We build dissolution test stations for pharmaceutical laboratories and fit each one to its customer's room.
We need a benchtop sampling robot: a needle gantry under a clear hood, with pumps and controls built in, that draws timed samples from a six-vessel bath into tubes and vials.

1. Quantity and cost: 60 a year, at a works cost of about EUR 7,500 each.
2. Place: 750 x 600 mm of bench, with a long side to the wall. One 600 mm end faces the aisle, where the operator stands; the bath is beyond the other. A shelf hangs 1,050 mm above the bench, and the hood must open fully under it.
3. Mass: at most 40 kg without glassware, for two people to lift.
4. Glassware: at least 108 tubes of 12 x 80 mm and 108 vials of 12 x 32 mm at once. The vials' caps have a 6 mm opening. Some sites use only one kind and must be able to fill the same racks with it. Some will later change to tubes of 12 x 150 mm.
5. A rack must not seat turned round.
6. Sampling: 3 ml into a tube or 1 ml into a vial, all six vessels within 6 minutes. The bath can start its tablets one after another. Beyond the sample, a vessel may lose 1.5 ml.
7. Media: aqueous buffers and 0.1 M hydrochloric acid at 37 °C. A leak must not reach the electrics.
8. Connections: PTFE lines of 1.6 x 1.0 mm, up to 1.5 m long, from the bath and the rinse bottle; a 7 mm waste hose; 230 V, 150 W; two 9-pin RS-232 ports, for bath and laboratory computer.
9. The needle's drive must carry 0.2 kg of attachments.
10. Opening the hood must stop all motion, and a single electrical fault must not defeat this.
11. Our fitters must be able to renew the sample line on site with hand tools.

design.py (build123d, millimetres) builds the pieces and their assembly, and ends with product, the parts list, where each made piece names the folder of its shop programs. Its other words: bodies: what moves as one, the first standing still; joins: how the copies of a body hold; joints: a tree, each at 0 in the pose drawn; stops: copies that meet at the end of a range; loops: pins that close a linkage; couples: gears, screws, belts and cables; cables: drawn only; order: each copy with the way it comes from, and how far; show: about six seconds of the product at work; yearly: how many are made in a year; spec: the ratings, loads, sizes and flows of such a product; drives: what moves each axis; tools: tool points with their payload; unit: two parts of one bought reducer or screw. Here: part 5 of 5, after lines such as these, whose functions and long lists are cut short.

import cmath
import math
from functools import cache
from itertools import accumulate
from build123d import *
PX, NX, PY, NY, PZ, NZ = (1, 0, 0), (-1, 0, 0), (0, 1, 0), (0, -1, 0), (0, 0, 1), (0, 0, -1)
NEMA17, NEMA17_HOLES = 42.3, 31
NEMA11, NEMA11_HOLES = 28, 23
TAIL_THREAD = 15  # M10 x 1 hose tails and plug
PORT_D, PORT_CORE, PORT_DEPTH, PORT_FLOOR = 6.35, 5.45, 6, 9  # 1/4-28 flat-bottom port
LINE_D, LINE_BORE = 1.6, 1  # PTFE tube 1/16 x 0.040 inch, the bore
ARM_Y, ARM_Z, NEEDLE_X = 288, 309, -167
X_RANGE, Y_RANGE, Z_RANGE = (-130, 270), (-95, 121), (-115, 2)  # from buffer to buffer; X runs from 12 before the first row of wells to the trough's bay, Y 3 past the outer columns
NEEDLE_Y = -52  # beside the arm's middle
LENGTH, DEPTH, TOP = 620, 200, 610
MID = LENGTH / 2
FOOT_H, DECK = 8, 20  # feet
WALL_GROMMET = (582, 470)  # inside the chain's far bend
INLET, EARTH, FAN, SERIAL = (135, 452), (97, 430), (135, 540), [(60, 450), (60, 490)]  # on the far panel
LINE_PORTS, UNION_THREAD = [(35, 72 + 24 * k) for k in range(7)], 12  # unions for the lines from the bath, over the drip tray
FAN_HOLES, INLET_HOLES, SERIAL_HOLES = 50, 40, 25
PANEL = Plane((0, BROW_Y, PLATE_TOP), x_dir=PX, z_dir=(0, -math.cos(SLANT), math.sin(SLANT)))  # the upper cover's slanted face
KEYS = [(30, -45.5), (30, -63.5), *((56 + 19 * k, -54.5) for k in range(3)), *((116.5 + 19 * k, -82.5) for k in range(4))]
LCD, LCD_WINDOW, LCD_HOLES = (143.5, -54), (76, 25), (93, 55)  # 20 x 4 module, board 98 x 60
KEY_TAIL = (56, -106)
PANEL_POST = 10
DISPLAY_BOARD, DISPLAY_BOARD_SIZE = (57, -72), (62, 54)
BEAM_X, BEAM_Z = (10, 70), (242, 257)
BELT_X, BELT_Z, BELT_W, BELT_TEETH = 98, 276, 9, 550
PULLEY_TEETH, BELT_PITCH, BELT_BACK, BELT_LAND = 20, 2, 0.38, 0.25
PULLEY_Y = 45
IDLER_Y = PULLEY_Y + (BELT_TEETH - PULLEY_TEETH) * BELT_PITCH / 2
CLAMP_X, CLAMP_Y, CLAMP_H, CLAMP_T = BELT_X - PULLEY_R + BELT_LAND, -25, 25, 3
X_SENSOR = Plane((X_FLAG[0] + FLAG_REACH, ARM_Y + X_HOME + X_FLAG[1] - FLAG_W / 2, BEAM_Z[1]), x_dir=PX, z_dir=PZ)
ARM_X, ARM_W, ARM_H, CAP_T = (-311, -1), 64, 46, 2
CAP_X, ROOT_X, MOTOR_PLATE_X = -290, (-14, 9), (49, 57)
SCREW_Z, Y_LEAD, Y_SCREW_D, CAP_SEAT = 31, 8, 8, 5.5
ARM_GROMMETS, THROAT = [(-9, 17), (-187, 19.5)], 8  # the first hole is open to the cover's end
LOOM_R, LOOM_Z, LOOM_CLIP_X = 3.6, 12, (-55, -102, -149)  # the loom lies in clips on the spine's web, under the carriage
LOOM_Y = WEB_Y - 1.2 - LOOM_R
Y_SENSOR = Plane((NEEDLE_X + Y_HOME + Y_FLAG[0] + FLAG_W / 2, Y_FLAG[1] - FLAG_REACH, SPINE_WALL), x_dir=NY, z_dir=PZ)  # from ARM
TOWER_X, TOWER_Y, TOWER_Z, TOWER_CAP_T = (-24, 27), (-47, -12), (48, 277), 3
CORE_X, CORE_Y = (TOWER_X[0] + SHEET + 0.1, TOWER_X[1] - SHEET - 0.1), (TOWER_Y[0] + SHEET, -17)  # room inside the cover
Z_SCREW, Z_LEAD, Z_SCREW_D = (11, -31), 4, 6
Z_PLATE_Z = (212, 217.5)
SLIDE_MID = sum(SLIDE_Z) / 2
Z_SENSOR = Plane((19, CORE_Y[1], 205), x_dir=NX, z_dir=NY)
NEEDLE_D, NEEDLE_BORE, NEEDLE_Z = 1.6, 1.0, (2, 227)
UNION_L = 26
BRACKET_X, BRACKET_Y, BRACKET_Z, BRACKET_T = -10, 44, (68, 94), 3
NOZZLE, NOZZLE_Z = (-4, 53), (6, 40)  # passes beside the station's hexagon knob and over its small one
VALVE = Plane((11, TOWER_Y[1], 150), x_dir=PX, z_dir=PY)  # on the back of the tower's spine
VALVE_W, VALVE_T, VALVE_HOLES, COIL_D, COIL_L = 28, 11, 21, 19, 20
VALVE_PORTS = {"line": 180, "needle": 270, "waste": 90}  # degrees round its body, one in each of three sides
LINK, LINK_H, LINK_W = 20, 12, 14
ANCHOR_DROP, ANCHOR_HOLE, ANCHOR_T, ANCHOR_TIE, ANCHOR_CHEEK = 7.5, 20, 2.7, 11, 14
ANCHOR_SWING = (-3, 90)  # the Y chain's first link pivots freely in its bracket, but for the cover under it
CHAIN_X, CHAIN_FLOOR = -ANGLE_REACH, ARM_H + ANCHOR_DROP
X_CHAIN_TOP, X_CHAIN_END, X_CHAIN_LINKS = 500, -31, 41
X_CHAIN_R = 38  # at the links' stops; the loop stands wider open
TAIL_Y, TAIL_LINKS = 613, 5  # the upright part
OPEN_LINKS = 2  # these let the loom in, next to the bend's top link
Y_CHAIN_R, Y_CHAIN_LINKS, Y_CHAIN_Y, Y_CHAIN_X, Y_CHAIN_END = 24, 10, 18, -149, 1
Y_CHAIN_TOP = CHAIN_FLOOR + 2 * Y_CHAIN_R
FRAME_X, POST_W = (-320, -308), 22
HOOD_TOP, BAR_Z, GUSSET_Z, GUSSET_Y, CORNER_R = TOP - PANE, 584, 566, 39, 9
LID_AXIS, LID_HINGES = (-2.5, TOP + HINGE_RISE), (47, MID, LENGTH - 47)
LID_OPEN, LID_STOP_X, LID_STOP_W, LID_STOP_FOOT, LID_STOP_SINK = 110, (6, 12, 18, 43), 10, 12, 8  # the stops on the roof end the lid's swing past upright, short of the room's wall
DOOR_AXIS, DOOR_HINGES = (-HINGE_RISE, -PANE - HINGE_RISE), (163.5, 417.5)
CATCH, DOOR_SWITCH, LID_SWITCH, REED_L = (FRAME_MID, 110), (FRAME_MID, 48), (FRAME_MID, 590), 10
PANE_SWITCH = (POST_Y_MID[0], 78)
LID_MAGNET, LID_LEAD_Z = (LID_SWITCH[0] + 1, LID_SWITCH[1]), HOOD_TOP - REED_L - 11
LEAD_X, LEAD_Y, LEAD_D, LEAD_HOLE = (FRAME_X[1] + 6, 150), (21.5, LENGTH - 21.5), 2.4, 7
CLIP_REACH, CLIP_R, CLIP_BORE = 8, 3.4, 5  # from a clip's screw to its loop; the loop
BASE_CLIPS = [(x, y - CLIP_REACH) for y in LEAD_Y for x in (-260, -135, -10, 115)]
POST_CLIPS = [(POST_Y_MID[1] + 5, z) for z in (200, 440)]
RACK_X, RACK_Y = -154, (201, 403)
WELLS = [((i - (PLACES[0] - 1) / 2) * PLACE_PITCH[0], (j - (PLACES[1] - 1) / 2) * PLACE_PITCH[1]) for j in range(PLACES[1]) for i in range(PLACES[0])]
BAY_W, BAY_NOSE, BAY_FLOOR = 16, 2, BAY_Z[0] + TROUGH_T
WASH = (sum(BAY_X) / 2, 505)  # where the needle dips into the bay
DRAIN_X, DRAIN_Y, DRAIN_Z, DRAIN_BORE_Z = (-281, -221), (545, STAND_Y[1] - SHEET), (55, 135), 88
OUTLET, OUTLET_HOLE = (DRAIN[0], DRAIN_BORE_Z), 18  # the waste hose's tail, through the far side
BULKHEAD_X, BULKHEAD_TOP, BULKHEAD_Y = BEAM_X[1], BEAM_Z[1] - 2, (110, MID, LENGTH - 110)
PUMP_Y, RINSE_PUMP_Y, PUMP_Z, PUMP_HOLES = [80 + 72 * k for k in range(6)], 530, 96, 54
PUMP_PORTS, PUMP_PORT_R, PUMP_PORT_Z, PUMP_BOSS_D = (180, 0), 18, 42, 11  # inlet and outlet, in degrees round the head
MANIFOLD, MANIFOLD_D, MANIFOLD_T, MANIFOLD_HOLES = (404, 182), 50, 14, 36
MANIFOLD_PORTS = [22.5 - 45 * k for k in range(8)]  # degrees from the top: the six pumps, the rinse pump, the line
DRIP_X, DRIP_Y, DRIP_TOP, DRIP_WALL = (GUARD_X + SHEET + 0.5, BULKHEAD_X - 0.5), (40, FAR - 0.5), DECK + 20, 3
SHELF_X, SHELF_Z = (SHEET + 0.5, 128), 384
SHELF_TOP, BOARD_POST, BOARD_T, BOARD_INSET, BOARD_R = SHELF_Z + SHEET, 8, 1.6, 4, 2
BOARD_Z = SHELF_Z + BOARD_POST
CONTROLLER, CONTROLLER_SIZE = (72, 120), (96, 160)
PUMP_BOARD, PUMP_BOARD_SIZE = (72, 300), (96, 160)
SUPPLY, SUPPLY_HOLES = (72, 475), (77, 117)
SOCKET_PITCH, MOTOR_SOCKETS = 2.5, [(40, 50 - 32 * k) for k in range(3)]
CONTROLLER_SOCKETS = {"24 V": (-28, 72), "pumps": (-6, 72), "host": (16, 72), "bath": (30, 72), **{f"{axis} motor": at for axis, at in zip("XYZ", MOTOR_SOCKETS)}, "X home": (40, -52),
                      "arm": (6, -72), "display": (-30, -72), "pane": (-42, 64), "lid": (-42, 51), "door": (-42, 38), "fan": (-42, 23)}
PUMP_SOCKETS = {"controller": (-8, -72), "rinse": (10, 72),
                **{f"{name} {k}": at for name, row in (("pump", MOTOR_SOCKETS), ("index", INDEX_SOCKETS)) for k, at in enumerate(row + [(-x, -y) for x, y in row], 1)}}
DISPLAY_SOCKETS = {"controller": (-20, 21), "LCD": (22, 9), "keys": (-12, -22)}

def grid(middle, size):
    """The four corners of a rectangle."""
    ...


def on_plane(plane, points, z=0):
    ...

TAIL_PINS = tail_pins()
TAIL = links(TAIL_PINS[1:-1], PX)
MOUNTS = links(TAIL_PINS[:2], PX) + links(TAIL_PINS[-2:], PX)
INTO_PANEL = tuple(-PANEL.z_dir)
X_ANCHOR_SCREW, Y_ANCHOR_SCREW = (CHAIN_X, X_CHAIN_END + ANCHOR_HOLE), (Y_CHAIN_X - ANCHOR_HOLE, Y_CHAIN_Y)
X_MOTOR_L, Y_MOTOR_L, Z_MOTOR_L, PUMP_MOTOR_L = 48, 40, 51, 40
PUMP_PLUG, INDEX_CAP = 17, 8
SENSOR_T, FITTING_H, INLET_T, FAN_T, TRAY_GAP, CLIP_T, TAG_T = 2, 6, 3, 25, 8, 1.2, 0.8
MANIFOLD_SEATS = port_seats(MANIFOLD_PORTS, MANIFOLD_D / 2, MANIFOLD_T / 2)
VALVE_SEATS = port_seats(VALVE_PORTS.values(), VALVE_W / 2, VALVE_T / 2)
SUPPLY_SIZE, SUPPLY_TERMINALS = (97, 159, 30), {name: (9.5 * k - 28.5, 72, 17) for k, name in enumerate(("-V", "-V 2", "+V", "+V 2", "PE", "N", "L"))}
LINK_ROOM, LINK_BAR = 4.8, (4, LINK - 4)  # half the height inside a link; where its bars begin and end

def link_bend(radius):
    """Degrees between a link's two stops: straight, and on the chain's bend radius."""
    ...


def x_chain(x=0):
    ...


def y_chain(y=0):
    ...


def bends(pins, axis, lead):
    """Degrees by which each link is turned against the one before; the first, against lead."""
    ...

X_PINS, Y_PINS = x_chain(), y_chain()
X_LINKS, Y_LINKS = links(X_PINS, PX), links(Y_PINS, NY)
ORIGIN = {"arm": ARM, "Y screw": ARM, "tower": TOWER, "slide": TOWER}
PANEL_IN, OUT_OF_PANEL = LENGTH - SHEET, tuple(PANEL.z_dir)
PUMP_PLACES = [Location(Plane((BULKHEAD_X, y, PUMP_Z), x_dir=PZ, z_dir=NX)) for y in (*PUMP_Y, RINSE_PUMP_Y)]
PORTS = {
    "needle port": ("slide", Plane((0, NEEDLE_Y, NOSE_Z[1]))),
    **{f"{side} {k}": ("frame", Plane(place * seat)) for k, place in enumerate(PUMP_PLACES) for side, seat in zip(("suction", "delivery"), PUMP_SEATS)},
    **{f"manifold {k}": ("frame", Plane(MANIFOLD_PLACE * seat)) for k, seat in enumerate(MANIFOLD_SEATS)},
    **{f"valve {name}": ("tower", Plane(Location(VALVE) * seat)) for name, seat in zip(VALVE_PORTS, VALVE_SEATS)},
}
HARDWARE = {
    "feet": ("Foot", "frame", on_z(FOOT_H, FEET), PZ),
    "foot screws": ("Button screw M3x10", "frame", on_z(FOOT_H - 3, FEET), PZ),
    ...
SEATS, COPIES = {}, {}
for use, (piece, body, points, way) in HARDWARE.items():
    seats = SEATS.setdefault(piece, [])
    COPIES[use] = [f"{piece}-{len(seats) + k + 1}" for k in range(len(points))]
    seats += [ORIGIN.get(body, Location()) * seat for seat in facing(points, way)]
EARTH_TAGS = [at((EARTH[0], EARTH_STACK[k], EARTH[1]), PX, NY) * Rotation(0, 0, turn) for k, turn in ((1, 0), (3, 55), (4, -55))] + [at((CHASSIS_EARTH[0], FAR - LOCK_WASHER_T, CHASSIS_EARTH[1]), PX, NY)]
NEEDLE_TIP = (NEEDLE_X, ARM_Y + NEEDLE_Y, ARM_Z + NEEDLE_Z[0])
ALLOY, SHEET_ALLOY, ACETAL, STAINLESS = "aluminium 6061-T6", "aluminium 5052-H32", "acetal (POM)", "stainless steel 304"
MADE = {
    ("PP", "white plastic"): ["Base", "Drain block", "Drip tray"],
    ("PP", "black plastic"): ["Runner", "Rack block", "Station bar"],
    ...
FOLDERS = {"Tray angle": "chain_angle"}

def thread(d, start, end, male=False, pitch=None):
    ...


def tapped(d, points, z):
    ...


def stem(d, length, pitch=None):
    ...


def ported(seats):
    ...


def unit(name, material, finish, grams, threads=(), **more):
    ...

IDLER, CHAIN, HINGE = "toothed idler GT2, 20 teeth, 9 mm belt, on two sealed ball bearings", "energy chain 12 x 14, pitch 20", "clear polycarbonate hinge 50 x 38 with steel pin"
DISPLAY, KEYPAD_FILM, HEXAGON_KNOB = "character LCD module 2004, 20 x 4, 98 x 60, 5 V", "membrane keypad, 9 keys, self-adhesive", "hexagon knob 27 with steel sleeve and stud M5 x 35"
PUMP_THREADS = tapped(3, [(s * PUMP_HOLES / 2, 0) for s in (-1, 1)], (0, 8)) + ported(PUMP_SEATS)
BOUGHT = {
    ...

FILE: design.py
    "Cable bush": unit("split cable bush for a 16 mm hole", "PA6", "black plastic", 0.4),
    "Cable clip": unit("P-clip for a 5 mm cable, hole 3.4", "PA6", "black plastic", 0.2),
    "Union": unit("PEEK union for 1.6 tube, with two nuts and ferrules, 70 bar", "PEEK", "black plastic", 1.3),
    "Panel union": unit("PEEK bulkhead union M10 x 1 for 1.6 tube, with two nuts and ferrules", "PEEK", "#b9a58a plastic", 2.6, stem(10, UNION_THREAD)),
    "Jack screw": unit("D-sub jack screw M3", "brass", "nickel", 1, stem(3, 6)),
    "Weld bush": unit("stud-welding bush 5 x 8.5, tapped M2.5", SHEET_ALLOY, "aluminium", 0.4, [thread(2.5, (0, 0, PANEL_POST), (0, 0, PANEL_POST - 6))]),
    "Pump": unit("reversible valveless ceramic piston pump 1 ml a stroke, ports 1/4-28, with stepper motor 24 V 1 A and optical index sensor 5 V", "ceramic and PVDF", "aluminium", 480, PUMP_THREADS),
    "Rinse pump": unit("peristaltic pump 24 V 5 W, 15 ml/min, its rollers lift at 1.5 bar, ports 1/4-28", "PP", "black plastic", 110, PUMP_THREADS),
    "Manifold": unit("PEEK manifold 50 x 14, 8 ports 1/4-28, bore 1", "PEEK", "#b9a58a plastic", 33, tapped(3, [(0, s * MANIFOLD_HOLES / 2) for s in (-1, 1)], (0, 8)) + ported(MANIFOLD_SEATS)),
    "Valve": unit("3-way solenoid valve 24 V 2 W, PTFE diaphragm, 2 bar, ports 1/4-28", "PEEK", "black plastic", 45, ported(VALVE_SEATS)),
    "Fitting": unit("flangeless fitting 1/4-28 with ferrule for 1.6 tube", "PEEK", "grey plastic", 0.7, stem(PORT_D, PORT_DEPTH - 1)),
    "Drain plug": unit("screw plug M10 x 1 with seal", "PP", "white plastic", 1.5, stem(10, TAIL_THREAD)),
    "Hose tail": unit("hose tail M10 x 1 with seal, for a 7 mm hose", "PP", "white plastic", 2, stem(10, TAIL_THREAD)),
    "Power supply": unit("switching power supply 230 V to 24 V, 150 W, 6.5 A, in a vented case", "aluminium", "aluminium", 480, tapped(3, grid((0, 0), SUPPLY_HOLES), (0, 3.5))),
    "Mains inlet": unit("IEC appliance inlet with switch and fuse, C14, 10 A, screwed, fuse T 2 A", "PA6", "black plastic", 30),
    "Earth tag": unit("ring terminal M4, 1.5 mm2", "copper", "tin", 1),
    "Fan": unit("axial fan 60 x 60 x 25, 24 V 2 W, 38 m3/h", "PBT-GF30", "black plastic", 64),
    "Serial socket": unit("D-sub socket, 9 pins, with threaded inserts", "steel", "zinc steel", 7, tapped(3, [(s * SERIAL_HOLES / 2, 0) for s in (-1, 1)], (0, 6))),
    "Display": unit(DISPLAY, "glass-filled epoxy board", "black plastic", 60),
    "Screen": unit(DISPLAY, "glass", "#1030e8 plastic", 7),
    "Keypad": unit(KEYPAD_FILM, "PET", "#808084 plastic", 13),
    "Key": unit(KEYPAD_FILM, "PET", "white plastic", 0.2),
    "Fixed leaf": unit(HINGE, "PC", "clear", 3),
    "Hinge pin": unit(HINGE, STAINLESS, "stainless steel", 2.8),
    "Moving leaf": unit(HINGE, "PC", "clear", 3),
    "Thumb screw": unit("knurled thumb screw M4 x 12 with collar", "PA6", "black plastic", 6, stem(4, 12)),
    "Small knob": unit("thumb screw M4 x 10, head 11", "PA6", "#38383c plastic", 2, stem(4, 10)),
    "Knob stem": unit(HEXAGON_KNOB, "stainless steel 303", "stainless steel", 28, stem(5, 35)),
    "Hexagon knob": unit(HEXAGON_KNOB, "PA6", "black plastic", 4),
    "Tube": unit("sample tube 12 x 80 with tapered bottom", "glass", "#d9dde3", 5.5, prop=True),
    "Vial": unit("amber vial 12 x 32 with open cap", "glass", "#303032 plastic", 3, prop=True),
}


def many(piece, count, first=1):
    return [f"{piece}-{k}" for k in range(first, first + count)]


def one(*pieces):
    return [f"{piece}-1" for piece in pieces]


def each(use, host, how):
    return [[copy, host, how] for copy in COPIES[use]]


def put(copies, side, travel, **more):
    return {"put": [copies] if isinstance(copies, str) else copies, "from": list(side), "travel": travel, **more}


def fit(*uses, travel=40, **more):
    """The steps that put hardware in, each along its own axis."""
    return [put(COPIES[use], [-c for c in HARDWARE[use][3]], travel, **more) for use in uses]


def group(name, steps, side, travel):
    return [{"group": name, "steps": steps}, put(f"@{name}", side, travel)]


def first(*copies):
    return {"put": list(copies)}


def linked(copies):
    return [{"put": [copy], "in_place": "threaded"} for copy in copies]


# Each link is a body, hinged on the one before: name, pins, axis, the way that the first link's holder points, the bodies at the two ends, the first link's swing, bend radius
CHAINS = [("X", X_PINS, PX, MOUNTS[1].x_dir, "frame", "arm", link_bend(X_CHAIN_R), X_CHAIN_R), ("Y", Y_PINS, NY, PX, "arm", "tower", ANCHOR_SWING, Y_CHAIN_R),
          ("tail", TAIL_PINS[1:-1], PX, PZ, "frame", "frame", link_bend(X_CHAIN_R), X_CHAIN_R)]
LINK_COPIES = {"X": many("Link", X_CHAIN_LINKS), "Y": many("Arm link", Y_CHAIN_LINKS), "tail": many("Link", len(TAIL) - OPEN_LINKS, X_CHAIN_LINKS + 1) + many("Open link", OPEN_LINKS)}
BODIES = {
    "frame": [],
    "arm": one("X carriage", "Arm seat", "Carriage block", "Belt bracket", "Belt clamp", "Home flag", "Arm spine", "Root block", "Y motor plate", "Arm cap", "Arm cover", "Y rail", "Y motor", "Outer ring", "Pin anchor", "Eye anchor", "Oval grommet") + ["Home sensor-2"] + many("Loom clip", len(LOOM_CLIP_X)) + many("X block", 2) + many("Root outer ring", 2),
    "tower": one("Y block", "Y nut", "Y carriage", "Guide foot", "Guide bush", "Tower base", "Tower spine", "Z motor plate", "Tower cap", "Tower cover", "Z rail", "Z motor", "Tower bracket", "Nozzle post", "Nozzle", "Valve") + ["Home flag-2", "Home sensor-3", "Chain angle-2", "Pin anchor-2"],
    "slide": one("Z block", "Z nut", "Z slide", "Needle holder", "Needle"),
    "X rotor": one("X rotor", "Pulley"),
    "idler": one("Idler"),
    "Y screw": one("Y rotor", "Coupling", "Y lead screw", "Inner ring") + many("Root inner ring", 2),
    "Z screw": one("Z lead screw"),
    "door": one("Door", "Door knob") + many("Moving leaf", 2),
    "lid": one("Lid") + many("Moving leaf", 3, 3),
    **{f"{name} link {k}": [copy] for name, copies in LINK_COPIES.items() for k, copy in enumerate(copies, 1)},
}
for use, (piece, body, points, way) in HARDWARE.items():
    if body != "frame":
        BODIES[body] += COPIES[use]


def joint(name, kind, on, moves, point, axis, limits=None, **more):
    return {"name": name, "type": kind, "on": on, "moves": moves, "at": list(point), "axis": list(axis), **({"range": list(limits)} if limits else {}), **more}


SCREW_AT, Z_SCREW_AT = (NEEDLE_X, ARM_Y, ARM_Z + SCREW_Z), (NEEDLE_X + Z_SCREW[0], ARM_Y + Z_SCREW[1], ARM_Z + SLIDE_MID)
JOINTS = [
    joint("X", "slide", "frame", "arm", (CLAMP_X - 1, ARM_Y + CLAMP_Y, BELT_Z), PY, X_RANGE),
    joint("Y", "slide", "arm", "tower", SCREW_AT, PX, Y_RANGE),
    joint("Z", "slide", "tower", "slide", Z_SCREW_AT, PZ, Z_RANGE),
    joint("X motor", "hinge", "frame", "X rotor", (BELT_X, PULLEY_Y, BELT_Z), PZ),
    joint("idler", "hinge", "frame", "idler", (BELT_X, IDLER_Y, BELT_Z), PZ),
    joint("Y motor", "hinge", "arm", "Y screw", SCREW_AT, PX),
    joint("Z motor", "hinge", "tower", "Z screw", Z_SCREW_AT, PZ),
    joint("door", "hinge", "frame", "door", (*DOOR_AXIS, DOOR_HINGES[0]), PZ, (0, 95), holds_by=[COPIES["door magnet"][0], *COPIES["post magnet"]]),  # at 95 the hinges' leaves meet; hinges and cheek bear about 16 N at the knob
    joint("lid", "hinge", "frame", "lid", (LID_AXIS[0], MID, LID_AXIS[1]), PY, (0, LID_OPEN), holds_by="hand"),
    *[joint(f"{name} link {k + 1}", "hinge", f"{name} link {k}" if k else fixed, f"{name} link {k + 1}", pins[k], axis, [limit - bend for limit in (link_bend(radius) if k else swing)], limp=True)
      for name, pins, axis, lead, fixed, _, swing, radius in CHAINS for k, bend in enumerate(bends(pins, axis, lead))],
]


def travel(start, end):
    """A straight move of the gantry at its speed, in short steps, with the chains rolling along."""
    seconds = max(abs(end[0] - start[0]) / SPEED["X"], abs(end[1] - start[1]) / SPEED["Y"])
    steps = math.ceil(seconds / STEP_SECONDS)
    for step in range(1, steps + 1):
        x, y = (a + (b - a) * step / steps for a, b in zip(start, end))
        move = {"X": x, "Y": y}
        for (name, pins, axis, lead, *_), now in zip(CHAINS, (x_chain(x), y_chain(y))):
            turns = [b - a for a, b in zip(bends(pins, axis, lead), bends(now, axis, lead))]
            move |= {f"{name} link {k}": turn for k, turn in enumerate(turns[1:-1], 2)}
        yield {"move": {name: round(value, 3) for name, value in move.items()}, "seconds": round(seconds / steps, 3), "steady": True}


def dip(depth):
    return [{"move": {"Z": z}, "seconds": round(depth / SPEED["Z"], 2)} for z in (-depth, 0)]


def over(rack, well):
    return (RACK_Y[rack] + WELLS[well][1] - NEEDLE_TIP[1], RACK_X + WELLS[well][0] - NEEDLE_X)


SPEED, STEP_SECONDS = {"X": 200, "Y": 100, "Z": 60}, 0.05
VIAL, TUBE = over(0, 6), over(1, 117)
# Each sample's forerun leaves through the needle in the trough's bay, straight before its glass is filled; the waste nozzle takes only rinse. The arm also parks there, clear of both racks, while they are changed.
PARK, WASH_DIP = (WASH[1] - NEEDLE_TIP[1], WASH[0] - NEEDLE_X), NEEDLE_TIP[2] - (BAY_FLOOR + 10)

ORDER = [
    first("Base-1"), put(many("Cable clip", len(BASE_CLIPS)), NZ, 20), *fit("base clips", "feet", "foot screws"),
    *group("chassis", [first("X beam-1"), *fit("near dowel", "far dowel"), put("Near end plate-1", NY, 30), put("Far end plate-1", PY, 30), *fit("beam near", "beam far", "near buffer", "far buffer"),
                       *fit("X rail pins", "chassis earth washer"), put("Earth tag-4", NY, 20), *fit("chassis earth")], PZ, 30),
    *fit("chassis"), put("Bulkhead-1", PX, 150), *fit("bulkhead top", "bulkhead foot"),
    *[step for k, pump in enumerate(many("Pump", len(PUMP_Y)) + one("Rinse pump")) for step in group(f"pump {k + 1}", [first(pump), *fit(f"suction {k}", f"delivery {k}")], NX, 130)],
    *group("manifold", [first("Manifold-1"), *fit(*(f"manifold {k}" for k in range(len(MANIFOLD_PORTS))))], NX, 130), *fit("pumps"),
    put(one("X rail") + many("X block", 2), PZ, 340), *fit("X rail"), *fit("X rail under blocks", aside={block: [0, 60, 0] for block in many("X block", 2)}),
    put("Home sensor-1", PZ, 340), *fit("X sensor"),
    *group("X drive", [first("X motor plate-1"), put(one("X motor", "X rotor"), NZ, 40), *fit("X motor"), put("Pulley-1", PZ, 30), *fit("pulley")], PZ, 400),
    *group("tensioner", [first("Idler plate-1"), *fit("idler spacer"), put(one("Idler", "Idler hub"), PZ, 20), *fit("idler", "idler nut")], PZ, 340), *fit("drive plates"),
    *group("carriage", [first("X carriage-1"), put("Home flag-1", NZ, 20), *fit("X flag"), put("Belt bracket-1", PX, 20), *fit("belt bracket", "rib dowels")], PZ, 340), *fit("X blocks"),
    {"put": ["Belt-1"], "in_place": "wound"}, {"put": ["Belt clamp-1"], "path": [[3, 0, 0], [0, 0, 340]]}, *fit("belt clamp"), put("Arm seat-1", PZ, 340), *fit("arm seat"),
    *group("arm", [
        first("Arm spine-1"), *fit("Y rail pins", "spine dowels"), put(many("Loom clip", len(LOOM_CLIP_X)), NY, 60), put(one("Y rail", "Y block"), PZ, 50), *fit("Y rail"), *fit("Y rail under block", aside={"Y block-1": [-65, 0, 0]}), put("Home sensor-2", PZ, 50), *fit("Y sensor"),
        *group("root", [first("Root block-1"), put(one("Root outer ring", "Root inner ring"), NX, 20), *fit("ring spacer"), put(["Root outer ring-2", "Root inner ring-2"], PX, 20), *fit("root buffer", "wing pin")], PZ, 50), *fit("root feet"),
        *group("saddle", [first("Y carriage-1"), put("Home flag-2", NZ, 20), *fit("Y flag")], PZ, 50), *fit("Y block"),
        *group("Y screw", [first("Y lead screw-1", "Y nut-1"), put(one("Outer ring", "Inner ring"), NX, 30)], NX, 350), *fit("Y nut"), *fit("lock nut"), put("Coupling-1", PX, 50),
        *group("Y drive", [first("Y motor plate-1"), put(one("Y motor", "Y rotor"), PX, 40), *fit("Y motor")], PX, 40), *fit("motor feet", "coupling"),
        *group("arm end", [first("Arm cap-1"), *fit("cap buffer")], NX, 50), *fit("cap feet"),
        *group("arm shell", [first("Arm cover-1"), *fit("arm cover nut"), *fit("arm grommets"), put("Oval grommet-1", PZ, 20)], PZ, 60), *fit("arm cover near", "arm cover far", "arm cover top"),
        *group("foot", [first("Guide foot-1"), put("Guide bush-1", PZ, 20)], NY, 40), *fit("guide foot"),
    ], PZ, 320), *fit("spine"), {"put": ["Carriage block-1"], "path": [[8, 0, 0], [0, 0, 320]]}, *fit("wing", "carriage block"),
    *group("electrics", [first("Shelf-1"), *fit("shelf nuts near", "shelf nuts far", "shield nuts", "board posts"), put(one("Controller board", "Pump board", "Power supply"), PZ, 40), *fit("boards", "supply")], PZ, 340), *fit("shelf near", "shelf far"),
    put("Shield-1", PX, 190), *fit("shield"), *group("hinge side", [first("Front cheek-1"), *fit("hinge nuts")], NY, 30), put("Rear cheek-1", NY, 30), *fit("cheeks"),
    *group("belly", [first("Lower cover-1"), *fit("lower cover nuts", travel=10)], NY, 50), *fit("lower cover front", "lower cover rear"),
    *group("panel", [first("Upper cover-1"), *fit("upper cover nuts", travel=10), *fit("panel posts"), put(one("Keypad") + many("Key", len(KEYS)), OUT_OF_PANEL, 20), put(one("Display", "Screen", "Display board"), INTO_PANEL, 50), *fit("display")], NY, 70), *fit("upper cover front", "upper cover rear"),
    {"group": "drip tray", "steps": [first("Drip tray-1"), *fit("drip outlet")]}, {"put": ["@drip tray"], "path": [[0, -22, 0], [-400, 0, 0]]},
    *group("mains panel", [first("Far panel-1"), *fit("inlet nuts"), put("Mains inlet-1", PY, 50), *fit("inlet"), put(one("Fan") + many("Serial socket", 2), NY, 40), *fit("serial", "fan", "fan nuts", "line ports", "line port nuts"),
                           *fit("earth", "first earth washer"), put("Earth tag-1", NY, 30), *fit("first earth nut"), put("Earth tag-2", NY, 30), put("Earth tag-3", NY, 30), *fit("second earth washer", "second earth nut")], PY, 50), *fit("far panel"),
    *group("wall", [first("Wall-1"), *fit("wall nuts"), put(COPIES["guard posts"], PX, 20), put("Oval grommet-2", NX, 20),
                    *group("X angle", [first("Chain angle-1"), *fit("X angle nut")], NX, 20), *fit("X angle")], NX, 340), *fit("wall"),
    *group("tail angle", [first("Tail angle-1"), *fit("tail angle nut")], NX, 20), *fit("tail angle"),
    put("Chain guide-1", NX, 30), put(many("Mounting link", 2), NX, 30), put("Pin anchor-1", PZ, 20), *fit("X chain tail", "X chain wall", "X chain arm"),
    *linked(LINK_COPIES["tail"] + LINK_COPIES["X"]),
    *group("tower foot", [first("Tower base-1"), *fit("fin pins"), put(COPIES["lower bumper"], PZ, 20)], PZ, 30), *fit("tower base"),
    *group("mast", [
        first("Tower spine-1"), *fit("Z rail pins"), put(one("Z rail", "Z block"), NY, 20), *fit("Z rail"), *fit("Z rail under block", aside={"Z block-1": [0, 0, -60]}), put("Home sensor-3", NY, 20), *fit("Z sensor", "cable bushes"),
        put("Z slide-1", NY, 30), *fit("Z block"), put("Needle holder-1", NY, 40), *fit("holder"),
        *group("Z drive", [first("Z motor plate-1"), put(one("Z motor", "Z lead screw"), PZ, 170), *fit("Z motor"), put(COPIES["upper bumper"], NZ, 20)], PZ, 230), *fit("plate ties"),
        put("Z nut-1", NZ, 150), *fit("Z nut"), put("Tower cap-1", PZ, 20), *fit("cap tie"),
    ], PZ, 30), *fit("base ties"),
    put("Tower cover-1", NY, 50), *fit("tower cover front", "tower cover side"), *fit("needle port", travel=90), put("Needle-1", PZ, 290), *fit("needle union"),
    put("Eye anchor-1", PZ, 20), *fit("Y chain arm"),
    *group("bracket", [first("Tower bracket-1"), put("Nozzle post-1", NX, 20), *group("Y angle", [first("Chain angle-2"), *fit("Y angle nut")], NX, 20), *fit("nozzle post", "tower angle"),
                       put("Nozzle-1", NZ, 30), *fit("nozzle union", travel=90)], PY, 70), *fit("tower bracket"),
    *group("valve", [first("Valve-1"), *fit(*(f"valve {name}" for name in VALVE_PORTS))], PY, 70), *fit("valve"), put("Pin anchor-2", PZ, 20), *fit("Y chain tower"), *linked(LINK_COPIES["Y"]),
    *group("station", [
        first("Stand-1"), put("Stand leg-1", PY, 40), put("Trough holder-1", PZ, 20), put(many("Station rod", 2), PZ, 110), *fit("station rods"),
        *group("drain", [first("Drain block-1"), *fit("drain plug")], NZ, 190), *fit("drain block", "hose tail"),
    ], NX, 320), *fit("stand"),
    put("Guard-1", NY, 650), *fit("guard"),
    *group("deck", [
        first("Tray-1"), *fit("tray pins", "tray pin screws"), put(COPIES["tray stud"], PZ, 20),
        *group("front runner", [first("Runner-1"), put("Tray angle-1", PX, 20), *fit("tray angle")], NZ, 40), put("Runner-2", NZ, 40), put(COPIES["tray spacers"], NZ, 70), *fit("tray nut", "tray", "column studs", "columns"),
        *group("platform", [first("Platform-1"), *fit("platform pins", "platform pin screws")], PZ, 20), *fit("platform"),
        *group("vial rack", [first("Rack block-1"), *fit("vial rack posts", "vial rack block"), put("Rack plate-1", NZ, 20), *fit("vial rack plate", "vials")], PZ, 30),
        *group("tube rack", [first("Rack block-2"), *fit("tube rack posts", "tube rack block"), put("Rack plate-2", PZ, 20), *fit("tube rack plate"), *fit("tubes", travel=70)], PZ, 30),
    ], NX, 320), *fit("runners"),
    *group("trough", [first("Trough floor-1"), put(one("Trough front", "Trough side"), PZ, 20), put(many("Trough end", 2), PZ, 100), put("Trough bay-1", NY, 20), put("Drain pipe-1", NZ, 20), put("O-ring-1", NZ, 20)], PZ, 170),
    put("Station bar-1", PZ, 30), *fit("station bar"), put("Station strip-1", PZ, 20), put(one("Knob stem", "Hexagon knob"), PZ, 45), *fit("small knob"),
    put("Rear cover-1", PX, 30), *fit("rear cover"),
    *group("roof", [first("Top cover-1"), *fit("top cover nuts"), put(COPIES["tie studs"], PX, 20)], PZ, 50), *fit("top near", "top far", "top flange"), put(many("Lid stop", 2), PZ, 50), *fit("near lid stop", "far lid stop"), put(COPIES["tie rods"], NX, 40),
    *group("hood frame", [first("Top bar-1"), put(one("Near post", "Far post"), NZ, 30), put(many("Frame plate", 2) + many("Cable clip", len(POST_CLIPS), len(BASE_CLIPS) + 1), PX, 20),
                          *fit("frame plates", "post clips", "post magnet", "door switch", "lid switch", "pane switch")], NX, 40), *fit("posts", "ties"),
    put("End pane-1", PY, 20), *fit("end pane"), *group("pane", [first("Front pane-1"), *fit("pane magnet")], NX, 20), *fit("front pane"),
    *group("door", [first("Door-1"), put(COPIES["door magnet"], NY, 20), put("Door knob-1", NY, 20), *fit("door knob"), put(many("Fixed leaf", 2) + many("Hinge pin", 2) + many("Moving leaf", 2), NY, 20), *fit("door leaves", "door washers", "door nuts")], NY, 60), *fit("door hinges"),
    *group("lid", [first("Lid-1"), *fit("lid magnet"), put(many("Fixed leaf", 3, 3) + many("Hinge pin", 3, 3) + many("Moving leaf", 3, 3), PZ, 20), *fit("lid leaves", "lid washers", "lid nuts")], PZ, 60), *fit("lid hinges"),
]

JOINS = [
    *each("near dowel", "X beam-1", "press"), *each("far dowel", "X beam-1", "press"), *each("door switch", "Near post-1", "glue"), *each("lid switch", "Top bar-1", "glue"),
    *each("shield nuts", "Shelf-1", "press"), *each("hinge nuts", "Front cheek-1", "press"), *each("X angle nut", "Chain angle-1", "press"), *each("tail angle nut", "Tail angle-1", "press"), *each("Y angle nut", "Chain angle-2", "press"),
    *each("arm cover nut", "Arm cover-1", "press"), *each("shelf nuts near", "Shelf-1", "press"), *each("shelf nuts far", "Shelf-1", "press"), *each("board posts", "Shelf-1", "press"),
    *each("lower cover nuts", "Lower cover-1", "press"), *each("upper cover nuts", "Upper cover-1", "press"), *each("panel posts", "Upper cover-1", "weld"), *each("cable bushes", "Tower spine-1", "press"), *each("inlet nuts", "Far panel-1", "press"),
    *each("wall nuts", "Wall-1", "press"), *each("guard posts", "Wall-1", "press"), *each("top cover nuts", "Top cover-1", "press"), *each("tie studs", "Top cover-1", "press"),
    *each("upper bumper", "Z motor plate-1", "glue"), *each("lower bumper", "Tower base-1", "glue"), *[[clip, "Arm spine-1", "glue"] for clip in many("Loom clip", len(LOOM_CLIP_X))],
    *each("X rail pins", "X beam-1", "press"), *each("Y rail pins", "Arm spine-1", "press"), *each("Z rail pins", "Tower spine-1", "press"), *each("fin pins", "Tower base-1", "press"),
    *each("rib dowels", "X carriage-1", "press"), *each("spine dowels", "Arm spine-1", "press"), *each("wing pin", "Root block-1", "press"), *each("tray stud", "Tray-1", "press"), *each("pane switch", "Near post-1", "glue"), *each("pane magnet", "Front pane-1", "glue"),
    *each("post magnet", "Near post-1", "glue"), *each("door magnet", "Door-1", "glue"), *each("lid magnet", "Lid-1", "glue"), *each("vials", "Rack block-1", "rests"), *each("tubes", "Rack block-2", "rests"),
    *[[ring, "Root block-1", "press"] for ring in many("Root outer ring", 2)], ["Inner ring-1", "Y lead screw-1", "press"],
    ["Keypad-1", "Upper cover-1", "glue"], ["Guide bush-1", "Guide foot-1", "press"], ["Nozzle-1", "Nozzle post-1", "glue"], ["Chain guide-1", "Wall-1", "glue"],
    ["Needle-1", *COPIES["needle port"], "crimp"], *each("needle union", "Needle-1", "crimp"), *each("nozzle union", "Nozzle-1", "crimp"),  # a nut squeezes its ferrule onto the tube, and lets go when it is unscrewed
    ["Drip tray-1", "Base-1", "rests"], ["Rack plate-1", "Platform-1", "rests"], ["Rack block-2", "Platform-1", "rests"],
    *[[wall, "Trough floor-1", "glue"] for wall in one("Trough front", "Trough side") + many("Trough end", 2)], *[[end, side, "glue"] for end in many("Trough end", 2) for side in one("Trough front", "Trough side")],
    ["Drain pipe-1", "Trough floor-1", "glue"], ["Trough bay-1", "Trough front-1", "glue"],
]

# ---------------------------------------------------------------- cables and tubes
WIRE, TUBING = "black rubber", "clear"
BOARD_TOP, OVER_BOARDS, SHAFT_X = BOARD_Z + BOARD_T, 425, 142  # cables drop behind the shelf at SHAFT_X
LANES = {"Y motor": (-1.55, -1.15), "Z motor": (1.55, -1.15), "Y home": (-2.1, 1.35), "Z home": (2.1, 1.35), "valve +": (0.55, 2.6), "valve -": (-0.55, 2.6), "sample": (0, 0.65)}  # places in the bundle


def via(body, *stops):
    """Points and directions, in turn, of a cable on one body."""
    origin = ORIGIN.get(body, Location()).position
    return [[body, [round(c, 2) for c in origin + Vector(point)], [round(c, 3) for c in way]] for point, way in zip(stops[::2], stops[1::2])]


def cable(d, finish, through):
    return {"d": d, "finish": finish, "through": through}


def pair(through, pins, apart):
    """The two wires of a lead: from a socket's two pins, then side by side."""
    def wire(pin):
        shifts = [Vector(pins) * pin * SOCKET_PITCH] * 2 + [Vector(apart) * (pin - 0.5) * SOCKET_PITCH] * (len(through) - 2)
        return [[body, [round(c, 2) for c in Vector(point) + shift], way] for (body, point, way), shift in zip(through, shifts)]

    return [cable(1.2, colour, wire(pin)) for pin, colour in enumerate(("red plastic", WIRE))]


def backward(through):
    return [[body, point, [-c for c in way]] for body, point, way in through[::-1]]


def plugged(name, board=CONTROLLER, sockets=CONTROLLER_SOCKETS, pin=0):
    x, y = board[0] + sockets[name][0], board[1] + sockets[name][1]
    return via("frame", (x + pin, y, BOARD_TOP), PZ, (x + pin, y, BOARD_TOP + 15), PZ)


def terminal(name):
    x, y, z = Vector(SUPPLY_TERMINALS[name]) + Vector(*SUPPLY, SHELF_TOP)
    return via("frame", (x, y, z), PZ, (x, y, z + 12), PZ)


def bundled(body, lane, *stops):
    """The lane's place in the bundle, at each (point, direction, across)."""
    u, v = LANES[lane]
    return [stop for point, way, across in stops for stop in via(body, Plane(point, x_dir=way, z_dir=across).from_local_coords((0, v, u)), way)]


def chained(name, planes, u, v):
    return [stop for k, link in enumerate(planes) for stop in via(f"{name} link {k + 1}", link.from_local_coords((LINK / 2, v, u)), link.x_dir)]


def to_arm(lane):
    """Through the X chain, tied at both its ends, and the arm's first grommet."""
    return [*bundled("frame", lane, *[(MOUNTS[1].from_local_coords((x, 0, 0)), MOUNTS[1].x_dir, PX) for x in LINK_BAR]), *chained("X", X_LINKS, *LANES[lane]),
            *bundled("arm", lane, ((CHAIN_X, X_CHAIN_END + ANCHOR_TIE, CHAIN_FLOOR), PY, PX), ((*X_ANCHOR_SCREW, CHAIN_FLOOR + 1), PY, PX), ((CHAIN_X, 5, CHAIN_FLOOR + 5), PY, PX),
                     ((*ARM_GROMMETS[0], ARM_H), NZ, PX), ((*ARM_GROMMETS[0], ARM_H - 4), NZ, PX))]


def to_tower(lane):
    """On through the clips in the arm, and the Y chain."""
    u, v = LANES[lane]
    return [*to_arm(lane), *bundled("arm", lane, ((-22, LOOM_Y, 29), NX, NZ), *[((x, LOOM_Y, LOOM_Z), NX, NZ) for x in LOOM_CLIP_X], ((ARM_GROMMETS[1][0], LOOM_Y, 32), PZ, NX),
                                    ((*ARM_GROMMETS[1], ARM_H - 4), PZ, NX), ((*ARM_GROMMETS[1], ARM_H + 1), PZ, NX), ((*Y_ANCHOR_SCREW, CHAIN_FLOOR + 3), PX, PZ), ((Y_CHAIN_X - ANCHOR_TIE, Y_CHAIN_Y, CHAIN_FLOOR), PX, PZ)),
            *chained("Y", Y_LINKS, -v, u), *bundled("tower", lane, ((Y_CHAIN_END - ANCHOR_TIE, Y_CHAIN_Y, Y_CHAIN_TOP), NX, NZ), ((-14, Y_CHAIN_Y, Y_CHAIN_TOP), NX, NZ), ((-21, 7, Y_CHAIN_TOP + 2), NY, NZ), ((-13, -5, Y_CHAIN_TOP + 16), PZ, NY))]


def harness(socket, lane, pin=0):
    """From the controller along the housing above the shelf, through the wall, and up into the chain's open link."""
    y, z = WALL_GROMMET
    return plugged(socket, pin=pin) + bundled("frame", lane, ((60, 250, z), PY, PZ), ((40, y - 22, z), PY, PZ), ((8, y, z), NX, PZ), ((0, y, z), NX, PZ), ((CHAIN_X, y + 2, z + 11), PZ, PX))


def under_base(y):
    """A switch's lead: down through the base inside the housing, along its channel through the clips, and up behind its post."""
    (outer, inner), z = LEAD_X, FOOT_H - CLIP_T + CLIP_R
    return via("frame", (inner, y, 60), NZ, (inner, y, z + 8), NZ, (inner - 8, y, z), NX, (outer + 8, y, z), NX, (outer, y, z + 8), PZ, (outer, y, DECK + 4), PZ)


def on_panel(point, depth, way):
    return via("frame", on_plane(PANEL, [point], -depth)[0], way)


def display_socket(name):
    point = (DISPLAY_BOARD[0] - DISPLAY_SOCKETS[name][0], DISPLAY_BOARD[1] + DISPLAY_SOCKETS[name][1])
    return on_panel(point, PANEL_POST + BOARD_T, INTO_PANEL) + on_panel(point, PANEL_POST + 14, INTO_PANEL)


def pump_lead(name, y, z, back):
    """From the pump board, down behind the shelf, to a plug so far behind the bulkhead."""
    start = plugged(name, PUMP_BOARD, PUMP_SOCKETS)
    top = start[0][1][1]
    return start + via("frame", (SHAFT_X - 16, top, OVER_BOARDS), PX, (SHAFT_X, top, SHELF_Z), NZ, (SHAFT_X, top, 270), NZ, (BULKHEAD_X + back + 28, y, z + 25), NZ, (BULKHEAD_X + back, y, z), NX)


PORT_X, MANIFOLD_X = BULKHEAD_X - PUMP_PORT_Z, BULKHEAD_X - MANIFOLD_T / 2
DELIVERY_LANES = [(MANIFOLD[0] + y, MANIFOLD[1] + z) for y, z in ((8, 50), (-26, 42), (-60, 18))]  # the first three pumps' lines rise to the manifold's upper ports


def out_of(port):
    """A tube from a port's floor, straight out through its fitting."""
    body, mouth = PORTS[port]
    return via(body, *[stop for z in (-PORT_FLOOR, FITTING_H + 1) for stop in (mouth.from_local_coords((0, 0, z)), mouth.z_dir)])


def suction(k, y):
    """From its union in the far panel to a pump's lower port."""
    x, z = LINE_PORTS[k]
    inner, low = LENGTH - UNION_THREAD - 6, DRIP_TOP + 2 + 3 * k
    return cable(LINE_D, TUBING, via("frame", (x, inner, z), NY, (x, inner - 6, z), NY, (x - 8, 560, low), NY, (PORT_X, y + 18, low), NY) + backward(out_of(f"suction {k}")))

def earthed(k):
    """Out of an earth tag's barrel."""
    tag = Plane(EARTH_TAGS[k])
    return via("frame", tag.from_local_coords((0, 18, 2)), tag.y_dir, tag.from_local_coords((0, 22, 2)), tag.y_dir)


def delivery(k, y):
    """From a pump's upper port to its own port of the manifold."""
    lane = via("frame", (MANIFOLD_X - 10, y + 70, DELIVERY_LANES[k][1]), PY, (MANIFOLD_X, *DELIVERY_LANES[k]), PY) if k < len(DELIVERY_LANES) else []
    return cable(LINE_D, TUBING, out_of(f"delivery {k}") + lane + backward(out_of(f"manifold {k}")))


INLET_TABS = LENGTH - 32
# Mains 230 V, 1 A: inlet with a T 2 A fuse and a two-pole switch, to the supply's L and N.
# Earth: from the inlet to its own tag and nut on a screw in the far panel; a second nut holds the tags to supply and chassis. Each joint has a serrated washer; the far panel is bare, and the other screw seats are masked when their pieces are coated.
# 24 V, 6.5 A from the supply, behind a 3 A fuse on the controller: fan, valve, and a 5 V converter of 1 A on each of the two boards, for logic, display and light barriers.
# Interlock: the switches of front pane, lid and door have two contacts each, in two series channels. Channel A feeds one relay's coil with 24 V, channel B returns another's to 0 V, and the two relays lie in series in the 24 V motor rail:
# either channel cuts all drives and pumps, and A also puts the axis drivers to sleep. A pinched lead shorts A to B, which trips A's 50 mA fuse; 100 ohm hold that current to 0.24 A, half of what the contacts bear.
# The processor reads both channels and the rail apart, and stays locked if they disagree. The switches have a plug type of their own. The machine has no stop button.
# The processor closes A's relay, which fills the rail's 1000 uF through 22 ohm and a 0.2 A resettable fuse, and drops it if the rail isn't up in 0.2 s; a third relay then bridges both.
# X motor 1.5 A, Y motor 1.2 A, Z motor 0.67 A: three 2.2 A drivers on the controller, at 1/4 step (4, 10 and 12 kHz at full speed); Y and Z through the chains.
# Home sensors: controller inputs; Y and Z, with the valve's transistor output, on the plug "arm", through the chains.
# Six pumps, 1 A each, one at a time, and the rinse pump: drivers and a transistor on the pump board. Each pump's index sensor, on a lead of its own to that board, gives the piston's angle and shows a stall. No stepper has a brake or encoder.
# Liquid: seven lines from the unions in the far panel to the pumps, on to the manifold, and one line in front of the wall through the chains to the valve and the needle. Every joint has a ferrule.
# A pump at rest shuts its line. Each gives 15 ml/min, which takes 0.3 bar up to the needle's tip, and 0.9 in mid-stroke. The shared way holds 1.9 ml, and is empty between samples.
# For each vessel its pump fills that way, and drives a forerun of 1 ml out of the needle into the trough's bay, with the film of the liquid before; then it fills the glass;
# After the last vessel the rinse pump washes nozzle and needle, and the air in a vessel's emptied line blows the shared way clear. A new line is drawn in behind the old one, and gets its ferrules afterwards.
CABLES = [
    *[cable(2.4, colour, via("frame", (INLET[0] + dx, INLET_TABS, INLET[1] + 14), NY, (INLET[0] + dx - 8, INLET_TABS - 14, INLET[1] + 12), (-0.6, -0.7, -0.4)) + backward(terminal(name))) for name, dx, colour in (("L", 4, "brown plastic"), ("N", -4, "blue plastic"))],
    cable(2.4, "green plastic", via("frame", (INLET[0], INLET_TABS, INLET[1] - 11.5), NY, (115, 578, 450), NX, (EARTH[0] + 1, 604, EARTH[1] + 34), PY) + backward(earthed(0))),
    cable(2.4, "green plastic", earthed(1) + via("frame", (EARTH[0] - 22, 598, EARTH[1] + 20), NY) + backward(terminal("PE"))),
    cable(2.4, "green plastic", earthed(2) + via("frame", (118, 606, 466), PZ, (130, 604, 492), PX, (172, 598, 492), PX) + backward(earthed(3))),
    *[cable(2.6, colour, terminal(name) + via("frame", (44 + pin, 510, OVER_BOARDS + 10), NY, (44 + pin, 220, OVER_BOARDS + 10), NY) + backward(plugged("24 V", pin=pin))) for name, pin, colour in (("+V", 5, "red plastic"), ("-V", 0, WIRE))],
    cable(4, WIRE, plugged("pumps") + via("frame", (66, 209, OVER_BOARDS), PY) + backward(plugged("controller", PUMP_BOARD, PUMP_SOCKETS))),
    *[cable(3, "grey plastic", plugged(name) + via("frame", (x + 35, 240, z), PY, (x, 570, z), PY, (x, PANEL_IN - 9, z), PY)) for name, (x, z) in zip(("host", "bath"), SERIAL)],
    *pair(plugged("fan") + via("frame", (40, 200, 470), PY, (FAN[0], 590, FAN[1] - 45), PY, (FAN[0], PANEL_IN - 12, FAN[1] - 30), PZ), NY, PX),
    cable(LEAD_D, WIRE, plugged("lid") + via("frame", (100, 190, OVER_BOARDS + 22), PX, (LEAD_X[1] + 10, 400, OVER_BOARDS - 20), PY, (LEAD_X[1], LEAD_Y[1], 340), NZ) + under_base(LEAD_Y[1])
          + via("frame", *[stop for y, z in POST_CLIPS for stop in ((FRAME_X[1] + CLIP_R, y - CLIP_REACH, z), PZ)], (FRAME_X[1] + 5, LEAD_Y[1] + 5, GUSSET_Z - 30), PZ, (FRAME_X[1] + 8, LID_SWITCH[1], LID_LEAD_Z - 8), PZ,
                (FRAME_X[1], LID_SWITCH[1], LID_LEAD_Z - 0.8), NX, (LID_SWITCH[0] - 0.8, LID_SWITCH[1], LID_LEAD_Z + 6), PZ, (*LID_SWITCH, HOOD_TOP - REED_L), PZ)),
    cable(LEAD_D, WIRE, plugged("door") + via("frame", (110, 140, OVER_BOARDS + 8), PX, (LEAD_X[1] + 8, 100, SHELF_Z), NZ) + under_base(LEAD_Y[0] + LEAD_D / 2)
          + via("frame", (LEAD_X[0] - 8, POST_W + 9, DOOR_SWITCH[1] - 8), (-0.6, 0.2, 0.8), (DOOR_SWITCH[0], POST_W, DOOR_SWITCH[1]), NY, (DOOR_SWITCH[0], REED_L, DOOR_SWITCH[1]), NY)),
    cable(LEAD_D, WIRE, plugged("pane") + via("frame", (110, 164, OVER_BOARDS + 14), PX, (LEAD_X[1] + 14, 100, SHELF_Z), NZ) + under_base(LEAD_Y[0] - LEAD_D / 2)
          + via("frame", (FRAME_X[1] + 9, PANE_SWITCH[0], PANE_SWITCH[1] - 9), PZ, (FRAME_X[1], *PANE_SWITCH), NX, (FRAME_X[0] + REED_L, *PANE_SWITCH), NX)),
    cable(4, "grey plastic", plugged("display") + via("frame", (55, 40, 500), PZ) + backward(display_socket("controller"))),
    cable(4, "grey plastic", display_socket("LCD") + backward(on_panel((LCD[0] - 20, LCD[1] + 27.5), PANEL_POST + BOARD_T, INTO_PANEL) + on_panel((LCD[0] - 20, LCD[1] + 27.5), PANEL_POST + 18, INTO_PANEL))),
    cable(0.3, "grey plastic", on_panel(KEY_TAIL, 0, INTO_PANEL) + on_panel(KEY_TAIL, PANEL_POST + 14, INTO_PANEL) + backward(display_socket("keys"))),
    cable(3, WIRE, plugged("X motor") + via("frame", (SHAFT_X - 14, 150, OVER_BOARDS), PX, (SHAFT_X + 3, 140, SHELF_Z), NZ, (SHAFT_X + 3, PULLEY_Y, BEAM_Z[0]), NZ, (BELT_X + NEMA17 / 2 + 4, PULLEY_Y, BEAM_Z[1] - X_MOTOR_L + 4.5), NX)),
    cable(1.8, WIRE, plugged("X home") + via("frame", (SHAFT_X - 18, 70, OVER_BOARDS - 5), PX, (SHAFT_X - 6, 76, SHELF_Z), NZ, (SHAFT_X - 6, 150, BELT_Z - 5), NZ, (120, X_SENSOR.origin.Y, BEAM_Z[1] + 1.5), NX, X_SENSOR.from_local_coords((6, 0, 1.5)), NX)),
    cable(3, WIRE, harness("Y motor", "Y motor") + to_arm("Y motor") + via("arm", (3, 18, 30), PX, (53, 26, 45), PX, (82, 37, 34), PX, (MOTOR_PLATE_X[1] + Y_MOTOR_L - 4.5, NEMA17 / 2 + 4, SCREW_Z), NY)),
    cable(1.8, WIRE, harness("arm", "Y home") + to_arm("Y home") + via("arm", (-18, 15, 24), (-0.2, -0.7, -0.7), (-17, 0, 17), NY, (-17, -12, 12), (0, -0.9, -0.4), Y_SENSOR.from_local_coords((-4, 3, 5)), NX)),
    cable(3, WIRE, harness("Z motor", "Z motor") + to_tower("Z motor") + via("tower", (-12, -2, 145), PZ, (-12, -2, 226), PZ, (-12, TOWER_Y[1], 240), NY, (-12, CORE_Y[1] - 1, 240), NY, (-17, -29, 254), PZ, (Z_SCREW[0] - NEMA11 / 2 - 4, Z_SCREW[1], Z_PLATE_Z[1] + Z_MOTOR_L - 4.5), PX)),
    cable(1.8, WIRE, harness("arm", "Z home", 7.5) + to_tower("Z home") + via("tower", (-7, 1, 140), PZ, (-7, 1, 166), PZ, (5, -5, 195), PZ, (5, TOWER_Y[1], 206), NY, (5, CORE_Y[1], 206), NY, Z_SENSOR.from_local_coords((6, 0, 6)), PX)),
    *[cable(1, WIRE, harness("arm", lane, pin) + to_tower(lane) + via("tower", (0, 8 + s, 127), (0.8, 0.6, 0.1), VALVE.from_local_coords((0, COIL_D / 2, VALVE_T + COIL_L - 5 + s)), PZ)) for lane, pin, s in (("valve +", 10, 1), ("valve -", 12.5, -1))],
    *[cable(3, WIRE, pump_lead(f"pump {k + 1}", y, PUMP_Z + PUMP_PLUG, PUMP_MOTOR_L + 4)) for k, y in enumerate(PUMP_Y)], *pair(pump_lead("rinse", RINSE_PUMP_Y, PUMP_Z, PUMP_MOTOR_L + 4), PX, PY),
    *[cable(1.8, WIRE, pump_lead(f"index {k + 1}", y, PUMP_Z, PUMP_MOTOR_L + INDEX_CAP + 4)) for k, y in enumerate(PUMP_Y)],
    *[line(k, y) for line in (suction, delivery) for k, y in enumerate((*PUMP_Y, RINSE_PUMP_Y))],
    cable(LINE_D, TUBING, out_of(f"manifold {len(PUMP_PLACES)}") + via("frame", (40, MANIFOLD[0] + 85, 210), (-0.4, 0.9, 0.1), (4, 575, 232), (-0.4, 0.8, 0.4), (-6, 598, 250), PZ, (CHAIN_X, TAIL_Y, 335), PZ, MOUNTS[0].from_local_coords((LINK / 2, 0, 0)), PZ)
          + chained("tail", TAIL, 0, 0) + to_tower("sample") + via("tower", (-18, -6.5, 140), PZ) + backward(out_of("valve line"))),
    # The arch from valve to needle is held at its ends only, and bows out as the needle goes down; its points are given on the tower
    cable(LINE_D, TUBING, out_of("valve needle") + via("tower", (TOWER_X[1] - 2, -4, 220), PZ, (TOWER_X[1] + 2, -14, 254), (0, -0.8, 0.6), (TOWER_X[1] + 2, -48, 268), NY, (14, -66, 272), NX) + via("slide", (0, NEEDLE_Y, NEEDLE_Z[1] + UNION_L / 2), NZ, (0, NEEDLE_Y, NEEDLE_Z[1]), NZ)),
    cable(LINE_D, TUBING, out_of("valve waste") + via("tower", (11, -4, BRACKET_Z[1] + 4), NZ, (9, -3, BRACKET_Z[0] + 5), NZ, (4, 8, 63), PY, (-2, 42, 63), PY, (*NOZZLE, NOZZLE_Z[1] + UNION_L / 2), NZ, (*NOZZLE, NOZZLE_Z[1]), NZ)),
]

product = {
    "name": "DSR sampling robot",
    "yearly": 60,
    "pieces": {**{name: {"folder": FOLDERS.get(name, name.lower().replace(" ", "_")), "material": material, "finish": finish} for (material, finish), names in MADE.items() for name in names}, **BOUGHT},
    "bodies": BODIES,
    "joins": JOINS,
    "joints": JOINTS,
    "stops": [{"joint": "X", "at": X_RANGE[0], "between": ["X carriage-1", *COPIES["near buffer"]]}, {"joint": "X", "at": X_RANGE[1], "between": ["X carriage-1", *COPIES["far buffer"]]},
              {"joint": "Y", "at": Y_RANGE[0], "between": ["Y carriage-1", *COPIES["cap buffer"]]}, {"joint": "Y", "at": Y_RANGE[1], "between": ["Y carriage-1", *COPIES["root buffer"]]},
              {"joint": "Z", "at": Z_RANGE[0], "between": ["Z slide-1", *COPIES["lower bumper"]]}, {"joint": "Z", "at": Z_RANGE[1], "between": ["Needle holder-1", *COPIES["upper bumper"]]},
              {"joint": "door", "at": 0, "between": ["Door-1", "Near post-1"]}, {"joint": "lid", "at": 0, "between": ["Lid-1", "Top bar-1"]},
              {"joint": "lid", "at": LID_OPEN, "between": ["Lid-1", "Lid stop-1"]}],
    "loops": [{"between": [f"{name} link {len(pins) - 1}", end], "at": list(pins[-1]), "axis": list(axis)} for name, pins, axis, _, _, end, *_ in CHAINS],
    "couples": [{"follows": "X motor", "drive": "X", "ratio": -360 / (PULLEY_TEETH * BELT_PITCH), "between": ["Pulley-1", "Belt clamp-1"], "belt": "Belt-1"},
                {"follows": "idler", "drive": "X motor", "between": ["Idler-1", "Pulley-1"], "belt": "Belt-1"},
                {"follows": "Y motor", "drive": "Y", "ratio": -360 / Y_LEAD, "between": ["Y lead screw-1", "Y nut-1"], "unit": True},
                {"follows": "Z motor", "drive": "Z", "ratio": -360 / Z_LEAD, "between": ["Z lead screw-1", "Z nut-1"], "unit": True}],
    # Rated at half the holding torque; the screws pass on 50 % (Y) and 42 % (Z) of it.
    # The platform lifts short glassware to the needle, and the controller stops it above the glass's floor. With platform and columns unscrewed the tray's pins take the racks:
    # tall tubes then stand as high as these, and the needle still fills the short ones from 8 inside their mouths.
    "drives": [{"joint": "X", "by": one("X motor", "X rotor"), "rated": 43, "peak": 86, "speed": SPEED["X"]},
               {"joint": "Y", "by": one("Y motor", "Y rotor"), "rated": 80, "peak": 160, "speed": SPEED["Y"]},
               {"joint": "Z", "by": one("Z motor", "Z lead screw"), "rated": 40, "peak": 79, "speed": SPEED["Z"]}],
    "tools": [{"on": "Needle-1", "at": list(NEEDLE_TIP), "payload_kg": 0.2}],
    "cables": CABLES,
    "order": ORDER,
    "show": [*travel((0, 0), PARK), *dip(WASH_DIP), *travel(PARK, TUBE), *dip(40), *travel(TUBE, VIAL), *dip(32), *travel(VIAL, (0, 0))],
    "spec": {"grams": 30000, "volts": 230, "watts": 150,
             "flows": [{"of": "water", "bar": 0, "in": [*WASH, BAY_FLOOR + 5], "out": [OUTLET[0], DRAIN_Y[1] + 18, OUTLET[1]], "bore": 4}]},
}
